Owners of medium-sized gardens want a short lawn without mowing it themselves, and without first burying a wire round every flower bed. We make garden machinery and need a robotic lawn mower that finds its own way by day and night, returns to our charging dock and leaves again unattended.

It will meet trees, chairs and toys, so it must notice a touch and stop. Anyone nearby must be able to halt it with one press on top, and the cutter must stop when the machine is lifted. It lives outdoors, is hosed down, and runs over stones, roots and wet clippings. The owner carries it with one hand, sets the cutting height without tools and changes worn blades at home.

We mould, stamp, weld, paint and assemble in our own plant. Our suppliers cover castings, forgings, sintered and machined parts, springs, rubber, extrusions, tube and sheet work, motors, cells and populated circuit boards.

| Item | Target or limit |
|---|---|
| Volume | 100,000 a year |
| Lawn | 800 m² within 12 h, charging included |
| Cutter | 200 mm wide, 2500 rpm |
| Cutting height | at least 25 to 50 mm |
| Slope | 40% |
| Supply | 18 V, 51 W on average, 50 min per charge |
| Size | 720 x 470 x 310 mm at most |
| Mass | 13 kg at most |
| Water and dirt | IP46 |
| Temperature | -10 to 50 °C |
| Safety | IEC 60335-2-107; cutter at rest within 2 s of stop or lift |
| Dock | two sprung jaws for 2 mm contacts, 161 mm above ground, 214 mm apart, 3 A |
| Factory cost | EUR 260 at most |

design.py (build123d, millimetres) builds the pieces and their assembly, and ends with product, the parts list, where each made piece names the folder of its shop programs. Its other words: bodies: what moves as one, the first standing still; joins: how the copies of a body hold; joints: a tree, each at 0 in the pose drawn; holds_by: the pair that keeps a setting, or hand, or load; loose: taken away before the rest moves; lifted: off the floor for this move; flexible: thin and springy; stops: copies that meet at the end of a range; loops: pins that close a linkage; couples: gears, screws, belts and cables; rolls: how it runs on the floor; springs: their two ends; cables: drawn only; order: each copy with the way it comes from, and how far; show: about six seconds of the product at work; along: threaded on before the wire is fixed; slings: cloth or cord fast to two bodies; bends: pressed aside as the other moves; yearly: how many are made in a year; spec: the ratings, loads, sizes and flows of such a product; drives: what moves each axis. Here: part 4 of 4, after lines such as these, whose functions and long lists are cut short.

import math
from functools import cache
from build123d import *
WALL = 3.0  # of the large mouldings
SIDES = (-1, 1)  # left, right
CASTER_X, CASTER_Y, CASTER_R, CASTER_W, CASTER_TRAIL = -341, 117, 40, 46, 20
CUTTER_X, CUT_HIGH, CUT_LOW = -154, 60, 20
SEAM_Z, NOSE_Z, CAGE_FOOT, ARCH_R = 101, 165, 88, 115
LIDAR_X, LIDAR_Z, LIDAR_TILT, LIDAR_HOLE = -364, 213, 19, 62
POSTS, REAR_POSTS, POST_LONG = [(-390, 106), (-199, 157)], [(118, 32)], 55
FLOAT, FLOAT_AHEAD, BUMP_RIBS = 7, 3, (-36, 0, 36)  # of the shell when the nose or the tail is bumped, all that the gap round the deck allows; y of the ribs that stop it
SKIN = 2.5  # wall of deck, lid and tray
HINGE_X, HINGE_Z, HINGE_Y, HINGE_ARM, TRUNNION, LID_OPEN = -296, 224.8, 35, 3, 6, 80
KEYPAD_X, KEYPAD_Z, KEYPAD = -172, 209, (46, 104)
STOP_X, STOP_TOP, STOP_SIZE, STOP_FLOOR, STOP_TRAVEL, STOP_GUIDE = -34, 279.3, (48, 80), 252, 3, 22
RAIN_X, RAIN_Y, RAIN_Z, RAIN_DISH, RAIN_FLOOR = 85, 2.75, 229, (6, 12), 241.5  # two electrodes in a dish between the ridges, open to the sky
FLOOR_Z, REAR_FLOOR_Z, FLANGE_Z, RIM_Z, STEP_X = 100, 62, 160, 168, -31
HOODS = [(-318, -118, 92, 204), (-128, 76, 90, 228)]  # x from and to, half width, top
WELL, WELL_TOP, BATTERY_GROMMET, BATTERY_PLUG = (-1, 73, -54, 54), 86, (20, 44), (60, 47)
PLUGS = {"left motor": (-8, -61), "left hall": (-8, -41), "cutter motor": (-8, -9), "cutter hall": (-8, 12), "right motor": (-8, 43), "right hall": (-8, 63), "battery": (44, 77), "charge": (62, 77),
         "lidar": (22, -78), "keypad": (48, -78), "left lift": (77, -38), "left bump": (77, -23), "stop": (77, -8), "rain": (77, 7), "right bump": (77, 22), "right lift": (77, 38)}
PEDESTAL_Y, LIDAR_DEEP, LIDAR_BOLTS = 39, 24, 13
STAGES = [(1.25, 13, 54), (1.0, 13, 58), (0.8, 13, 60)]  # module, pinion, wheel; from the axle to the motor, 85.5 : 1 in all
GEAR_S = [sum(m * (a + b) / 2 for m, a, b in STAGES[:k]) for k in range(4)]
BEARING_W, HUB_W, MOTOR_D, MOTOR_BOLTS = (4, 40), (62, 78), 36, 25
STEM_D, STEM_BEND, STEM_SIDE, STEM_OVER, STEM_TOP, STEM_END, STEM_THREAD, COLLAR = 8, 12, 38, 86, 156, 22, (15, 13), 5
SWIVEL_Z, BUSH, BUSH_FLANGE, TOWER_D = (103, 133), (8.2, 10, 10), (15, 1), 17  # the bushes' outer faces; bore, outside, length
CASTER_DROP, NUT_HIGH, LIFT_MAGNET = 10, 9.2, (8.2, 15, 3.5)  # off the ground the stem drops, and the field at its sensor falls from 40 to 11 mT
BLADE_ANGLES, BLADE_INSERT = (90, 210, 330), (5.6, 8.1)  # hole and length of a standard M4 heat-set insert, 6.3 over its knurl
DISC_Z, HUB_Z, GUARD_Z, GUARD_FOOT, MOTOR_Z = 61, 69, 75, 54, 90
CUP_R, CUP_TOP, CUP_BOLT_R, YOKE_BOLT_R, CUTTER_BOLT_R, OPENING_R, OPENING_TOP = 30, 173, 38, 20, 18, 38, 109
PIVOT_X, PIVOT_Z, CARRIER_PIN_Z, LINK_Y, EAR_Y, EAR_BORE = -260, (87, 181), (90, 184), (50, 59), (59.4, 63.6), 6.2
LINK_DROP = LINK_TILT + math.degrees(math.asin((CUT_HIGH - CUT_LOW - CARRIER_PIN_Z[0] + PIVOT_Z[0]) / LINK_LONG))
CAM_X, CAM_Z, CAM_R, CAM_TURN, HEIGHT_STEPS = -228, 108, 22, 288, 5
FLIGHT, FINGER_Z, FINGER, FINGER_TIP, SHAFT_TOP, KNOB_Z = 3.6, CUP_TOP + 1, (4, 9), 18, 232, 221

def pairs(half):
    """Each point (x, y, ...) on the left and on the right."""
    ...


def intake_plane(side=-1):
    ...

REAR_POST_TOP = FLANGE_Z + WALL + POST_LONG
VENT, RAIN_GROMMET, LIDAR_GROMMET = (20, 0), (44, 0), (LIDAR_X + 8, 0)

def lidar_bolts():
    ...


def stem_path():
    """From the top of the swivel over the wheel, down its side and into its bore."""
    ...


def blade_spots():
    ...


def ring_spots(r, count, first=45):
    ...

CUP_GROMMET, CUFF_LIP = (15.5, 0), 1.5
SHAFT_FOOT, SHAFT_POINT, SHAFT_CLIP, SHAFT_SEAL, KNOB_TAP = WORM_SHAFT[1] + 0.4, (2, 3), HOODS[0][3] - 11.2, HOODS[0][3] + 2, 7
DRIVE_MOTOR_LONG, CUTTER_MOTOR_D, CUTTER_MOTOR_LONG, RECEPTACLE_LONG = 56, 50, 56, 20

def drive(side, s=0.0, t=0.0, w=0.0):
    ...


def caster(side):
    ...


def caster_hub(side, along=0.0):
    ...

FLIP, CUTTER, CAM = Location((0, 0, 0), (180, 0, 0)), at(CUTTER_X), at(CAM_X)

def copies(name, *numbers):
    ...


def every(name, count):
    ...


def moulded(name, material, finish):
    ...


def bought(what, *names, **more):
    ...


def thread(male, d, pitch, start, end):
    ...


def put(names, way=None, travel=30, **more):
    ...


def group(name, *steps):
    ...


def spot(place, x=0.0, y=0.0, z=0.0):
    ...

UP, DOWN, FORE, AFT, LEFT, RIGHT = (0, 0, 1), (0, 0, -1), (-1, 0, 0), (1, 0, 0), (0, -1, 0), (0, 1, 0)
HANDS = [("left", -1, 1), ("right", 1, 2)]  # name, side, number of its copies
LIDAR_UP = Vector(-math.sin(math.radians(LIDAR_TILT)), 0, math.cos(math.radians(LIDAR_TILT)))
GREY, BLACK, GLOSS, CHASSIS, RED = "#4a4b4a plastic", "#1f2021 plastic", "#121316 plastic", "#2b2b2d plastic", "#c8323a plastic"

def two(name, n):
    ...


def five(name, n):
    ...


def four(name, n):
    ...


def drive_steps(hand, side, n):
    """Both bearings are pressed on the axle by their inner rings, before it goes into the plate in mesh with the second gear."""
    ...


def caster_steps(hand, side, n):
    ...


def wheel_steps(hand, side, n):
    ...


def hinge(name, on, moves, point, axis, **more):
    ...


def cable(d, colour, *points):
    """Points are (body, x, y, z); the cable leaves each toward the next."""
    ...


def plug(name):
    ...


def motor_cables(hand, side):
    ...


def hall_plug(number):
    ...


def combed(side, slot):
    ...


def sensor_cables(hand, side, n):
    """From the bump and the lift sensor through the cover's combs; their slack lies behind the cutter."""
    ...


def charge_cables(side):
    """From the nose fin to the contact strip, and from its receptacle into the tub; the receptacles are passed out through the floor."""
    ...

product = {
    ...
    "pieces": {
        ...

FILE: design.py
        "Caster stem": {"folder": "caster_stem", "material": "stainless steel 304", "finish": "stainless steel",
                        "threads": [thread(True, 8, 1.25, stem_path()[0], (0, 0, STEM_TOP - STEM_THREAD[0])), thread(True, 8, 1.25, stem_path()[-1], (CASTER_TRAIL, STEM_END - STEM_THREAD[1], CASTER_R))]},
        **moulded("Stem collar", "stainless steel 303", "stainless steel"), **moulded("Caster core", "PP-GF30", BLACK), **moulded("Caster tyre", "TPE", "#262626 rubber"),
        **moulded("Guard", "PP-GF30", CHASSIS), **moulded("Motor cup", "PA6-GF30", CHASSIS), **moulded("Yoke", "PA6-GF30", CHASSIS), **moulded("Height link", "PA6-GF30", CHASSIS),
        **moulded("Link bracket", "PA6-GF30", CHASSIS), **moulded("Cutting disc", "PA6-GF30", "#333335 plastic"), **moulded("Bellows", "rubber EPDM", "black rubber"),
        **moulded("Height worm", "acetal (POM)", "white plastic"), **moulded("Detent wheel", "PA6-GF30", CHASSIS), **moulded("Height knob", "acetal (POM)", GREY),
        "Knob shaft": {"folder": "knob_shaft", "material": "stainless steel 303", "finish": "stainless steel", "threads": [thread(False, 3, 0.5, (0, 0, SHAFT_TOP), (0, 0, SHAFT_TOP - KNOB_TAP))]},
        "Detent spring": {"folder": "detent_spring", "material": "stainless spring steel 301", "finish": "stainless steel", "flexible": True},
        **moulded("Disc hub", "aluminium 6061-T6", "aluminium"), **moulded("Blade", "stainless steel 420", "stainless steel"), **moulded("Pivot pin", "stainless steel 304", "stainless steel"),
        "Blade screw": {"folder": "blade_screw", "material": "stainless steel 304", "finish": "stainless steel", "threads": [thread(True, 4, 0.7, (0, 0, 8), (0, 0, 1.8))]},
        **bought("TAPPING 3.5x13", "Cover screw", "Hatch screw", "Lidar bracket screw", "Tray screw", "Deck screw", "Stop screw", "Skirt screw", "Nose screw", "Corner screw",
                 "Wheel cover screw", "Guard screw", "Yoke screw", "Bracket screw", finish="blackened steel"),  # black zinc-nickel
        **bought("thread-forming screw 3.5 x 13, countersunk", "Case screw", material="steel", finish="blackened steel", grams=0.8, threads=[thread(True, 3.5, -1.575, (0, 0, -2), (0, 0, -13))]),
        **bought("TAPPING 3.5x19", "Tail screw"), **bought("TAPPING 3.5x50", "Drive screw", finish="blackened steel"), **bought("TAPPING 4.2x19", "Handle screw", finish="blackened steel"), **bought("TAPPING 2.9x13", "Board screw"),
        **bought("TAPPING 2.9x9.5", "Keypad screw", "Hall board screw", "Detent screw", "Striker screw", "Stay screw"), **bought("TAPPING 2.9x9.5", "Fin screw", "Contact screw", finish="stainless steel"),
        # all screws that run in metal, the blade screws too, have a patch of thread lock
        **bought("ISO7045 M3x6", "Lidar screw", "Drive motor screw"), **bought("ISO7045 M3x8", "Knob screw", finish="stainless steel"), **bought("ISO7380 M4x10", "Cutter motor screw"),
        **bought("ISO7380 M4x8", "Disc screw"), **bought("ISO7380 M5x10", "Post screw", "Shell screw"),
        **bought("bonded seal 4.1 x 7.2 x 1 for M3.5, stainless ring with NBR lip", "Screw seal", material="stainless steel", grams=0.2),
        **bought("bonded seal 4.9 x 8.6 x 1 for M4, stainless ring with NBR lip", "Motor screw seal", material="stainless steel", grams=0.3),
        **bought("knurled compression limiter 4.3 x 6 x 3, stainless", "Motor screw sleeve", material="stainless steel", grams=0.3),
        **bought("flanged plain bush 8.2 x 10 x 10, self-lubricating polymer", "Swivel bush", material="acetal (POM)", finish="black plastic", grams=0.6),
        **bought("ring magnet 15 x 8.2 x 3.5, NdFeB N35", "Lift magnet", material="steel", finish="nickel", grams=3.3),
        **bought("D-shaft 8 x 80, 7 over the flat, stainless", "Worm shaft", material="stainless steel", grams=29),
        **bought("insulated quick-connect receptacle 6.3 x 0.8, tinned, crimped on its lead", "Charge receptacle", material="brass C260", finish="black plastic", grams=1),
        **bought("spacer tube 8.2 x 12 x 18, stainless", "Bearing spacer", material="stainless steel", grams=8.5),
        **bought("round end cap 17 x 32, EPDM", "Swivel cap", material="rubber EPDM", finish="black rubber", grams=3),
        **bought("polyester webbing 8 x 0.8 with two punched holes", "Lid stay", material="webbing", finish="black cloth", grams=1),
        **bought("keyed right-angle battery plug, 3 poles, 10 A", "Battery plug", material="PA6", finish="yellow plastic", grams=3),
        **bought("spring pin ISO 8752 3 x 30, stainless", "Hub pin", material="stainless steel", grams=1), **bought("ISO7040 M8", "Wheel nut", "Caster nut"), **bought("ISO7089 M8", "Wheel washer"), **bought("ISO7089 M5", "Shell washer"),
        **bought("large washer 3.7 x 11 x 0.8", "Stop washer", material="stainless steel", grams=0.5),
        **bought("heat-set insert M4 x 8.1, 6.3 over the knurl, for a 5.6 hole", "Blade insert", material="brass C360", finish="brass", grams=1.1, threads=[thread(False, 4, 0.7, (0, 0, 0), (0, 0, BLADE_INSERT[1]))]),
        **bought("hardened and ground dowel pin ISO 8734 5 x 40", "Long gear pin", material="bearing steel 100Cr6", finish="steel", grams=6.2),
        **bought("hardened and ground dowel pin ISO 8734 5 x 28", "Short gear pin", material="bearing steel 100Cr6", finish="steel", grams=4.3),
        **bought("knurled pin 6 x 30, stainless", "Carrier pin", material="stainless steel", grams=6.6),
        **bought("knurled pin 3 x 14, stainless", "Rain electrode", material="stainless steel", finish="stainless steel", grams=0.8),
        **bought("DIN6799 5", "Pivot clip"), **bought("DIN6799 6", "Knob clip"), **bought("MAGNET 10x3", "Bump magnet", "Stop magnet"), **bought("MAGNET 6x3", "Lid magnet"),
        **bought("ball bearing 6001-2RS, 12 x 28 x 8", "Axle bearing inner", material="bearing steel 100Cr6", finish="steel", grams=7),
        **bought("ball bearing 6001-2RS, 12 x 28 x 8", "Axle bearing outer", material="bearing steel 100Cr6", finish="steel", grams=15),
        **bought("ball bearing 608-2RS, 8 x 22 x 7", "Caster bearing inner", material="bearing steel 100Cr6", finish="steel", grams=4),
        **bought("ball bearing 608-2RS, 8 x 22 x 7", "Caster bearing outer", material="bearing steel 100Cr6", finish="steel", grams=8),
        **bought("ORING 39x2", "Drive O-ring"), **bought("ORING 55x2", "Cup O-ring"), **bought("ORING 5.5x1.5", "Knob O-ring"),
        **bought("radial shaft seal 12 x 28 x 7, NBR", "Axle seal", material="rubber NBR", finish="black rubber", grams=6),
        **bought("radial shaft seal 8 x 16 x 5, NBR", "Cutter seal", material="rubber NBR", finish="black rubber", grams=2),
        **bought("grommet 12 x 3.6 for cable of 4, EPDM", "Small grommet", material="rubber EPDM", finish="black rubber", grams=0.8),
        **bought("grommet 16 x 3.6 for cable of 4, EPDM", "Battery grommet", material="rubber EPDM", finish="black rubber", grams=1.5),
        **bought("grommet 16 x 7, EPDM", "Large grommet", material="rubber EPDM", finish="black rubber", grams=1),
        **bought("cable tie 4.6 x 300", "Bellows tie", material="PA6", finish="black plastic", grams=2, flexible=True),
        **bought("waisted rubber buffer 20 x 55, two M5 female threads", "Shell post", material="rubber NR", finish="black rubber", grams=21,
                 threads=[thread(False, 5, 0.8, (0, 0, 0), (0, 0, 10))]),
        **bought("waisted rubber buffer 20 x 55, two M5 female threads", "Post end", material="mild steel S235", finish="zinc steel", grams=7,
                 threads=[thread(False, 5, 0.8, (0, 0, POST_LONG), (0, 0, POST_LONG - 10))]),
        **bought("press-in vent plug 5 with ePTFE membrane, IP67", "Breather plug", material="TPE", finish="black rubber", grams=0.5),
        **bought("thermal pad 1.5 mm, 3 W/mK, adhesive on one side", "Thermal pad", material="silicone", finish="blue rubber", grams=5),
        **bought("lithium-ion battery pack 18 V 3 Ah, 5 cells 18650, with protection board and thermistor", "Battery", finish="black plastic", grams=390),
        **bought("LCD module 1.8 inch with cover glass, 3.3 V", "Display", finish="black glass", grams=12),
        **bought("3D lidar 360 x 59 deg, 30 m, with inertial sensor, 18 V 5 W", "Lidar", finish="#10141f plastic", grams=230,
                 threads=[thread(False, 3, 0.5, (x, y, -LIDAR_DEEP), (x, y, 6 - LIDAR_DEEP)) for x, y in lidar_bolts()]),
        **bought("brushless motor 36 mm, 18 V 25 W, 3000 rpm, with Hall encoder", "Drive stator", finish="steel", grams=200,
                 threads=[thread(False, 3, 0.5, (0, s * MOTOR_BOLTS / 2, 0), (0, s * MOTOR_BOLTS / 2, -5)) for s in SIDES]),
        **bought("brushless motor 36 mm, 18 V 25 W, 3000 rpm, with Hall encoder", "Drive rotor", finish="steel", grams=75),
        **bought("brushless motor 50 mm, 18 V 50 W, 2500 rpm, with Hall encoder and thermistor", "Cutter stator", finish="aluminium", grams=350,
                 threads=[thread(False, 4, 0.7, (x, y, 0), (x, y, 7)) for x, y in ring_spots(CUTTER_BOLT_R, 4)]),
        **bought("brushless motor 50 mm, 18 V 50 W, 2500 rpm, with Hall encoder and thermistor", "Cutter rotor", finish="steel", grams=160),
    },
    "bodies": {
        "chassis": ["Tub-1"],
        "shell": ["Shell-1", "Left insert-1", "Right insert-1", "Skirt-1", "Nose panel-1", "Rear panel-1", "Rear bumper-1", *every("Bump magnet", 2), *every("Skirt screw", 6), *every("Nose screw", 3),
                  *every("Nose fin", 2), *every("Fin screw", 4), *every("Contact strip", 2), *every("Charge receptacle", 2), *every("Contact screw", 2), *every("Tail screw", 2), *every("Corner screw", 2),
                  *every("Post end", 6), *every("Shell screw", 6), *every("Shell washer", 6)],
        "lid": ["Lid-1", *every("Lid magnet", 2), *every("Stay screw", 2)],
        "lidar cap": ["Lidar cap-1"],
        "stop button": ["Stop button-1", "Stop magnet-1", *every("Stop washer", 2), *every("Stop screw", 2)],
        **{name: parts for hand, _, n in HANDS for name, parts in {
            f"{hand} wheel": [f"{p}-{n}" for p in ("Axle", "Axle gear", "Wheel hub", "Wheel core", "Tyre", "Wheel cover", "Wheel washer", "Wheel nut", "Hub cap")] + two("Axle bearing inner", n) + five("Wheel cover screw", n),
            f"{hand} second gear": [f"Second gear-{n}"],
            f"{hand} first gear": [f"First gear-{n}"],
            f"{hand} rotor": [f"Drive rotor-{n}", f"Motor pinion-{n}"],
            f"{hand} caster": [f"Caster stem-{n}", *two("Stem collar", n), f"Lift magnet-{n}", *two("Caster bearing inner", n), f"Bearing spacer-{n}", *two("Caster nut", n)],
            f"{hand} caster wheel": [f"Caster core-{n}", f"Caster tyre-{n}", *two("Caster bearing outer", n)]}.items()},
        "knob": ["Height worm-1", "Worm shaft-1", "Detent wheel-1", "Knob shaft-1", "Knob O-ring-1", "Knob clip-1", "Height knob-1", "Knob screw-1"],
        "lower link": ["Height link-1"],
        "upper link": ["Height link-2"],
        "carrier": ["Guard-1", "Cutter stator-1", "Cutter seal-1", "Cup O-ring-1", "Motor cup-1", "Large grommet-1", "Yoke-1", "Pivot pin-3", "Pivot clip-3",
                    *every("Cutter motor screw", 4), *every("Motor screw seal", 4), *every("Motor screw sleeve", 4), *every("Guard screw", 4), *every("Yoke screw", 3), *every("Carrier pin", 2)],
        "disc": ["Cutter rotor-1", "Disc hub-1", "Hub pin-1", "Cutting disc-1", *every("Disc screw", 3), *every("Blade insert", 3), *every("Blade screw", 3)],
        **{f"blade {k}": [f"Blade-{k}"] for k in (1, 2, 3)},
    },
    "joins": [
        ["Left insert-1", "Shell-1", "glue"], ["Right insert-1", "Shell-1", "glue"], *([f"Bump magnet-{k}", "Shell-1", "glue"] for k in (1, 2)), ["Stop magnet-1", "Stop button-1", "glue"],
        ["Handle cap-1", "Handle-1", "weld"], ["Breather plug-1", "Inner cover-1", "press"], ["Battery pad-1", "Battery-1", "glue"], ["Display-1", "Control tray-1", "glue"],
        ["Keypad gasket-1", "Control tray-1", "glue"], *([f"Rain electrode-{k}", "Deck-1", "press"] for k in (1, 2)), *([f"Lid magnet-{k}", "Lid-1", "glue"] for k in (1, 2)),
        ["Thermal pad-1", "Heat spreader-1", "glue"], ["Battery plug-1", "Battery-1", "press"], ["Cutter seal-1", "Guard-1", "press"], ["Bellows tie-1", "Bellows-1", "tie"], ["Bellows-1", "Tub-1", "press"],
        ["Hub pin-1", "Disc hub-1", "press"], *([sleeve, "Guard-1", "press"] for sleeve in every("Motor screw sleeve", 4)),
        *([f"Carrier pin-{k}", "Motor cup-1", "press"] for k in (1, 2)), *([f"Blade insert-{k}", "Cutting disc-1", "press"] for k in (1, 2, 3)),  # the knurled inserts are melted in
        *(join for _, _, n in HANDS for join in (
            [f"Motor pinion-{n}", f"Drive rotor-{n}", "glue"], [f"Axle seal-{n}", f"Gear case-{n}", "press"], [f"Axle bearing outer-{2 * n - 1}", f"Gear plate-{n}", "press"],
            [f"Axle bearing outer-{2 * n}", f"Gear case-{n}", "press"], *([p, f"Axle-{n}", "press"] for p in two("Axle bearing inner", n)), *([f"{p} gear pin-{n}", f"Gear plate-{n}", "press"] for p in ("Long", "Short")),
            [f"Charge receptacle-{n}", f"Contact strip-{n}", "press"], [f"Lift magnet-{n}", f"Caster stem-{n}", "glue"], [f"Wheel core-{n}", f"Wheel hub-{n}", "overmould"],
            [f"Tyre-{n}", f"Wheel core-{n}", "overmould"], [f"Hub cap-{n}", f"Wheel cover-{n}", "press"], [f"Caster tyre-{n}", f"Caster core-{n}", "overmould"],
            *([p, f"Caster stem-{n}", "press"] for p in two("Stem collar", n)), [f"Swivel cap-{n}", "Tub-1", "press"], *([p, "Tub-1", "press"] for p in two("Swivel bush", n)),
            *([p, f"Caster core-{n}", "press"] for p in two("Caster bearing outer", n)))),
    ],
    "joints": [
        *(joint for hand, side, _ in HANDS for joint in (
            *(hinge(f"{hand} {name}", "chassis", f"{hand} {name}", spot(drive(side), s, 0, 20), LEFT) for name, s in zip(("wheel", "second gear", "first gear", "rotor"), GEAR_S)),
            {"name": f"{hand} swivel", "type": "turn-slide", "on": "chassis", "moves": f"{hand} caster", "at": spot(caster(side), z=SWIVEL_Z[0]), "axis": list(DOWN), "range": [0, CASTER_DROP], "lifted": True, "holds_by": "load"},
            hinge(f"{hand} caster wheel", f"{hand} caster", f"{hand} caster wheel", spot(caster_hub(side)), LEFT))),
        hinge("height knob", "chassis", "knob", (CAM_X, 0, KNOB_Z), UP, range=[0, CAM_TURN], holds_by=["Detent spring-1", "Detent wheel-1"]),
        hinge("cutting height", "chassis", "lower link", (PIVOT_X, 0, PIVOT_Z[0]), RIGHT, range=[0, LINK_DROP]),
        hinge("upper link", "chassis", "upper link", (PIVOT_X, 0, PIVOT_Z[1]), RIGHT),
        hinge("carrier", "lower link", "carrier", (CUTTER_X, 0, CARRIER_PIN_Z[0]), RIGHT),
        hinge("cutting disc", "carrier", "disc", (CUTTER_X, 0, MOTOR_Z), UP),
        *(hinge(f"blade {k}", "disc", f"blade {k}", spot(CUTTER, x, y, CUT_HIGH), UP) for k, (x, y) in enumerate(blade_spots(), 1)),
        hinge("lid", "chassis", "lid", (HINGE_X, 0, HINGE_Z), LEFT, range=[0, LID_OPEN], holds_by="hand"),  # it falls shut, and two magnets keep it so
        {"name": "lidar cap", "type": "slide", "on": "chassis", "moves": "lidar cap", "at": [LIDAR_X, 0, LIDAR_Z], "axis": list(LIDAR_UP), "range": [0, 30], "loose": True},  # off for mowing
        {"name": "stop button", "type": "slide", "on": "chassis", "moves": "stop button", "at": [STOP_X, 0, STOP_FLOOR], "axis": list(DOWN), "range": [0, STOP_TRAVEL]},
        {"name": "shell float", "type": "slide", "on": "chassis", "moves": "shell", "at": [POSTS[1][0], 0, SEAM_Z], "axis": list(AFT), "range": [-FLOAT_AHEAD, FLOAT]},  # the posts also give sideways and upward
    ],
    "stops": [{"joint": "height knob", "at": 0, "between": ["Detent wheel-1", "Tub-1"]}, {"joint": "height knob", "at": CAM_TURN, "between": ["Detent wheel-1", "Tub-1"]},
              {"joint": "stop button", "at": 0, "between": ["Stop washer-1", "Deck-1"]}, {"joint": "stop button", "at": STOP_TRAVEL, "between": ["Stop button-1", "Deck-1"]},
              {"joint": "lid", "at": 0, "between": ["Lid magnet-1", "Striker screw-1"]},
              {"joint": "shell float", "at": FLOAT, "between": ["Skirt-1", "Tub-1"]}, {"joint": "shell float", "at": -FLOAT_AHEAD, "between": ["Shell-1", "Deck-1"]},
              *({"joint": f"{hand} swivel.slide", "at": end, "between": [f"{stop}-{2 * n - 1}", f"Swivel bush-{2 * n - lower}"]}
                for hand, _, n in HANDS for end, stop, lower in ((0, "Stem collar", 1), (CASTER_DROP, "Caster nut", 0)))],
    "slings": [[stay, "chassis", "lid"] for stay in every("Lid stay", 2)],
    "loops": [{"between": ["upper link", "carrier"], "at": [CUTTER_X, 0, CARRIER_PIN_Z[1]], "axis": list(RIGHT)}],
    "couples": [{"follows": "cutting height", "drive": "height knob", "ratio": LINK_DROP / CAM_TURN, "between": ["Yoke-1", "Height worm-1"]}]  # by its weight; upward the cutter floats
    + [{"follows": f"{hand} {fast}", "drive": f"{hand} {slow}", "ratio": -big / small, "between": [f"{pinion}-{n}", f"{gear_wheel}-{n}"]} for hand, _, n in HANDS
                for (_, small, big), slow, fast, gear_wheel, pinion in zip(STAGES, ("wheel", "second gear", "first gear"), ("second gear", "first gear", "rotor"),
                                                                           ("Axle gear", "Second gear", "First gear"), ("Second gear", "First gear", "Motor pinion"))],
    "bends": [["Detent spring-1", "Detent wheel-1"]],
    "springs": [*({"copy": f"Stop spring-{n}", "from": ["chassis", [STOP_X, s * STOP_GUIDE, STOP_FLOOR + SKIN]], "to": ["stop button", [STOP_X, s * STOP_GUIDE, STOP_TOP - 2.4]]} for _, s, n in HANDS),
                *({"copy": f"Shell post-{k}", "from": ["chassis", [x, y, SEAM_Z + POST_LONG]], "to": ["shell", [x, y, SEAM_Z]]} for k, (x, y) in enumerate(pairs(POSTS), 1)),
                *({"copy": f"Shell post-{k}", "from": ["chassis", [x, y, FLANGE_Z + WALL]], "to": ["shell", [x, y, REAR_POST_TOP]]} for k, (x, y) in enumerate(pairs(REAR_POSTS), 5)),
                {"copy": "Bellows-1", "from": ["chassis", [CUTTER_X, 0, FLOOR_Z + WALL]], "to": ["carrier", [CUTTER_X, 0, CUP_TOP]]}],  # the bellows only folds
    "rolls": {"along": list(FORE), "wheels": [*([f"{hand} wheel", f"Tyre-{n}"] for hand, _, n in HANDS), *([f"{hand} caster wheel", f"Caster tyre-{n}"] for hand, _, n in HANDS)]},
    "drives": [*({"joint": f"{hand} wheel", "by": [f"Drive stator-{n}", f"Drive rotor-{n}"], "rated": 3.5, "peak": 6, "speed": 200} for hand, _, n in HANDS),
               {"joint": "cutting disc", "by": ["Cutter stator-1", "Cutter rotor-1"], "rated": 0.18, "peak": 0.3, "speed": 15000}],
    # Supply: battery 18 V (21 V full), through a 12 A fuse and a main switch to the motor rail, 9.5 A with all drives at their peak. The power key closes the switch; the controller
    # holds it, and lets go at the key or when the pack is low. The nose fins charge the pack with 3 A, ahead of the main switch, through a fuse, a diode, a switch and a shunt.
    # 5 V, 2 A from a step-down converter, which the motor rail or the dock feeds, so that a flat pack is charged too: navigation module, Hall sensors of the motors.
    # 3.3 V, 0.6 A from a regulator: controller, inertial sensor, keypad, Hall boards. Lidar: motor rail and serial link, 4 cores. Keypad and display: 8 cores. Rain electrodes: 2 cores.
    # Each motor has three MOSFET half bridges, a shunt and a 3-core phase cable: wheels 2 A at the peak and 5 Hall cores, cutter 5 A and 6 cores with its thermistor.
    # Stop button, two bump and two lift sensors: a Hall board and 4 cores each. The button's second channel, or a reset of the controller, sets a latch that opens all high sides and
    # closes all low sides: the wheels are braked and the disc stands in 0.7 s, until the controller arms the latch anew after the start key.
    # Lifted at the nose or carried, the casters drop. Lifted at the tail alone, the inertial sensor pitches while both wheel shunts show no load. Either stops the disc.
    # The leads from the cover are long enough to be plugged with the cover held 100 mm up.
    "cables": [
        *(c for hand, side, n in HANDS for c in (*motor_cables(hand, side), *sensor_cables(hand, side, n), *charge_cables(side))),
        *(cable(d, colour, ("carrier", CUTTER_X + CUP_GROMMET[0], y, MOTOR_Z + CUTTER_MOTOR_LONG, UP), ("carrier", CUTTER_X + CUP_GROMMET[0], y, CUP_TOP + 4, UP),
                ("carrier", CUTTER_X + 36, y * 2, CUP_TOP + 21, AFT), ("chassis", -70, y * 3, 188), ("chassis", -35, PLUGS[name][1], 150), *plug(name))
          for d, colour, y, name in ((4, "black", -1.4, "cutter motor"), (2.6, "grey", 2, "cutter hall"))),
        cable(4, "red", ("chassis", BATTERY_PLUG[0] - 6, BATTERY_PLUG[1], REAR_FLOOR_Z + 5, FORE), ("chassis", 34, BATTERY_PLUG[1], REAR_FLOOR_Z + 5, FORE),
              ("chassis", *BATTERY_GROMMET, WELL_TOP - 3, UP), ("chassis", *BATTERY_GROMMET, WELL_TOP + 5, UP), ("chassis", 20, 66, 105, RIGHT), ("chassis", 22, 100, 120, UP),
              ("chassis", 34, 90, 139), *plug("battery")),
        cable(4, "black", ("chassis", *LIDAR_GROMMET, LIDAR_Z - LIDAR_DEEP - 1, DOWN), ("chassis", *LIDAR_GROMMET, RIM_Z - 4, DOWN), ("chassis", -335, -30, 140), ("chassis", -312, -80, 156),
              *combed(-1, 0), ("chassis", -100, -75, 162, AFT), ("chassis", -50, -77, 126, AFT), ("chassis", 0, -78, 160, AFT), *plug("lidar")),
        cable(4.8, "grey", ("chassis", KEYPAD_X, 0, KEYPAD_Z - 5, DOWN), ("chassis", KEYPAD_X + 10, -12, 194), ("chassis", -125, -34, 196, AFT), ("chassis", -60, -66, 182, AFT), ("chassis", 10, -24, 172, AFT),
              ("chassis", 56, -52, 164, LEFT), *plug("keypad")),
        cable(4, "grey", hall_plug(3), ("chassis", -48, 20, 190, FORE), ("chassis", -85, 45, 188, RIGHT), ("chassis", -45, 68, 184, AFT), ("chassis", 30, 40, 172), ("chassis", 70, -4, 156), *plug("stop")),
        cable(4, "black", ("chassis", RAIN_X - 1.5, 0, RAIN_Z + 0.5, FORE), ("chassis", 58, 0, 243, FORE), ("chassis", *RAIN_GROMMET, HOODS[1][3] + 2, DOWN), ("chassis", *RAIN_GROMMET, HOODS[1][3] - 8, DOWN),
              ("chassis", 20, -22, 200, FORE), ("chassis", -20, -44, 200, LEFT), ("chassis", 20, -66, 200, AFT), ("chassis", 58, -30, 184), ("chassis", 76, 7, 150, DOWN), *plug("rain")),  # its sheath is stripped at the end, and one core goes to each electrode
    ],
    "order": [
        put("Tub-1"), put([*copies("Small grommet", 3, 4), "Battery grommet-1"], UP, 90),
        *(step for hand in HANDS for step in drive_steps(*hand)),
        *(step for hand in HANDS for step in caster_steps(*hand)),
        group("cup", put("Motor cup-1"), put("Large grommet-1", UP), put("Height link-1", FORE, 50), put("Carrier pin-1", LEFT, 35), put("Carrier pin-2", RIGHT, 35),
              put("Link bracket-1", UP), put("Pivot pin-1", LEFT, 140), put("Pivot clip-1", FORE, 12)),
        group("cutter", put("Guard-1"), put(["Cutter seal-1", *every("Motor screw sleeve", 4)], UP), put(["Cutter stator-1", "Cutter rotor-1"], UP), put(every("Motor screw seal", 4), DOWN, 40), put(every("Cutter motor screw", 4), DOWN, 40), put("Disc hub-1", DOWN),
              put("Hub pin-1", AFT, 40), put("Cup O-ring-1", UP, 80), put("@cup", UP, 80), put(every("Guard screw", 4), DOWN)),
        put("@cutter", DOWN, 110), put(copies("Bracket screw", 1, 2), DOWN), put("Bellows-1", UP, 80), put("Bellows tie-1", in_place="tied"),
        put("Worm shaft-1", UP, 90), put("Detent wheel-1", UP, 70), put("Detent spring-1", UP, 70), put(every("Detent screw", 2), UP, 60), put("Height worm-1", UP, 70), put("Yoke-1", UP),
        put(every("Yoke screw", 3), UP),
        group("upper link", put("Link bracket-2"), put("Height link-2", UP), put("Pivot pin-2", LEFT, 140), put("Pivot clip-2", FORE, 12)),
        put("@upper link", UP), put(copies("Bracket screw", 3, 4), UP), put("Pivot pin-3", LEFT, 140), put("Pivot clip-3", FORE, 12),
        put("Heat spreader-1", UP, 70), put("Thermal pad-1", UP, 70), put("Main board-1", UP, 70), put(every("Board screw", 6), UP, 70),
        *(put([f"Shell post-{k}", f"Post end-{k}"], DOWN if k < 5 else UP, 70) for k in range(1, 7)), put(copies("Post screw", 1, 2, 3, 4), UP), put(copies("Post screw", 5, 6), DOWN),
        group("lidar", put("Lidar bracket-1"), put("Lidar-1", LIDAR_UP), put(every("Lidar screw", 4), -LIDAR_UP)),
        group("knob", put("Knob shaft-1"), put("Knob O-ring-1", UP, 40), put("Height knob-1", UP), put("Knob screw-1", UP)),
        group("tray", put("Control tray-1"), put("Display-1", DOWN), put(every("Key mat", 2), DOWN), put("Keypad board-1", DOWN), put(every("Keypad screw", 4), DOWN), put("Keypad gasket-1", DOWN),
              put("@knob", UP, 70), put(every("Striker screw", 2), UP), put(every("Lid stay", 2), UP),
              put(copies("Stay screw", 3, 4), path=[[0, 0, 9.6], [-25, 0, 0], [0, 0, 40]]),  # driven straight down while the stays lie unfolded
              group("lid", put("Lid-1"), put(every("Lid magnet", 2), DOWN)), put("@lid", path=[[3, 0, 1], [7, 0, 1.4], [3, 0, 1.2], [0, 0, 60]]), put(every("Stay screw", 2), DOWN, 40)),
        group("deck", put("Deck-1"), put(every("Rain electrode", 2), DOWN), put(every("Stop spring", 2), UP), group("stop", put("Stop button-1"), put("Stop magnet-1", DOWN)), put("@stop", UP, 45),
              put(every("Stop washer", 2), DOWN), put(every("Stop screw", 2), DOWN)),
        group("cover", put("Inner cover-1"), put(["Small grommet-1", "Small grommet-2", "Breather plug-1"], UP), put(every("Hall board", 5), DOWN, 60),
              put(every("Hall board screw", 10), DOWN, 60), put("@lidar", UP), put(every("Lidar bracket screw", 2), UP), put("@tray", UP, 70), put(four("Screw seal", 1), DOWN, 45), put(every("Tray screw", 4), DOWN, 45),
              put("Knob clip-1", FORE, 15), put("@deck", UP), put(four("Screw seal", 2), DOWN, 75), put(every("Deck screw", 4), DOWN, 75)),
        put("Main seal-1", UP, 70), put("@cover", UP, 90), put(every("Cover screw", 14), UP),
        put("Rear panel-1", UP, 75), put(copies("Shell washer", 5, 6), UP), put(copies("Shell screw", 5, 6), UP),
        group("shell", put("Shell-1"), put(every("Bump magnet", 2), DOWN),
              *(put(f"{hand.title()} insert-1", path=[list(intake_plane(side).z_dir * -8.5), [0, 0, -34], [0, -35 * side, -20], [0, 0, -100]]) for hand, side, _ in HANDS)),
        put("@shell", UP, 190),
        group("skirt", put("Skirt-1"), put(every("Contact strip", 2), DOWN, 40), put(every("Contact screw", 2), DOWN, 40), put("Nose panel-1", UP, 90), put(every("Nose screw", 3), DOWN, 45),
              put(every("Nose fin", 2), UP), put(every("Fin screw", 4), UP)),
        put("@skirt", DOWN, 210), put(copies("Shell washer", 1, 2, 3, 4), DOWN, 45), put(copies("Shell screw", 1, 2, 3, 4), DOWN, 45), put(every("Skirt screw", 6), DOWN, 150),
        *(put(f"Charge receptacle-{n}", path=[[0, -side * 9, 0], [-22, 0, 0], [0, 0, -60]]) for _, side, n in HANDS),
        put("Rear bumper-1", DOWN, 170), put(every("Tail screw", 2) + every("Corner screw", 2), DOWN, 170), put("Lidar cap-1", LIDAR_UP),
        *(step for hand in HANDS for step in wheel_steps(*hand)),
        group("handle", put("Handle-1"), put("Handle cap-1", UP)), put("@handle", DOWN, 40), put(every("Handle screw", 4), DOWN),
        group("disc", put("Cutting disc-1"), put(every("Blade insert", 3), DOWN)), put("@disc", DOWN), put(every("Disc screw", 3), DOWN), put(every("Blade", 3), DOWN), put(every("Blade screw", 3), DOWN),
        group("battery", put("Battery-1"), put("Battery pad-1", UP)), put("@battery", DOWN), put("Battery plug-1", DOWN), group("hatch", put("Battery hatch-1"), put("Hatch gasket-1", UP)), put("@hatch", DOWN), put(every("Hatch screw", 4), DOWN),
    ],
    "show": [{"move": {"lid": LID_OPEN}, "seconds": 0.7}, {"move": {"height knob": CAM_TURN * 3 / 4}, "seconds": 1}, {"move": {"lid": 0}, "seconds": 0.6},
             {"move": {"roll": 700, "cutting disc": 2880}, "seconds": 2.5, "steady": True}, {"move": {"shell float": FLOAT}, "seconds": 0.2},
             {"move": {"shell float": 0, "roll": 600, "left swivel.turn": 180, "right swivel.turn": 180, "cutting disc": 3600}, "seconds": 0.8}, {"move": {"stop button": STOP_TRAVEL}, "seconds": 0.3}],
    "spec": {"size": [643.2, 418.6, 279.3], "grams": 11700, "volts": 18, "watts": 51, "run_hours": 0.83, "ip": 46, "use": "outdoor, wet", "celsius": [-10, 50], "rpm": 2500},
}
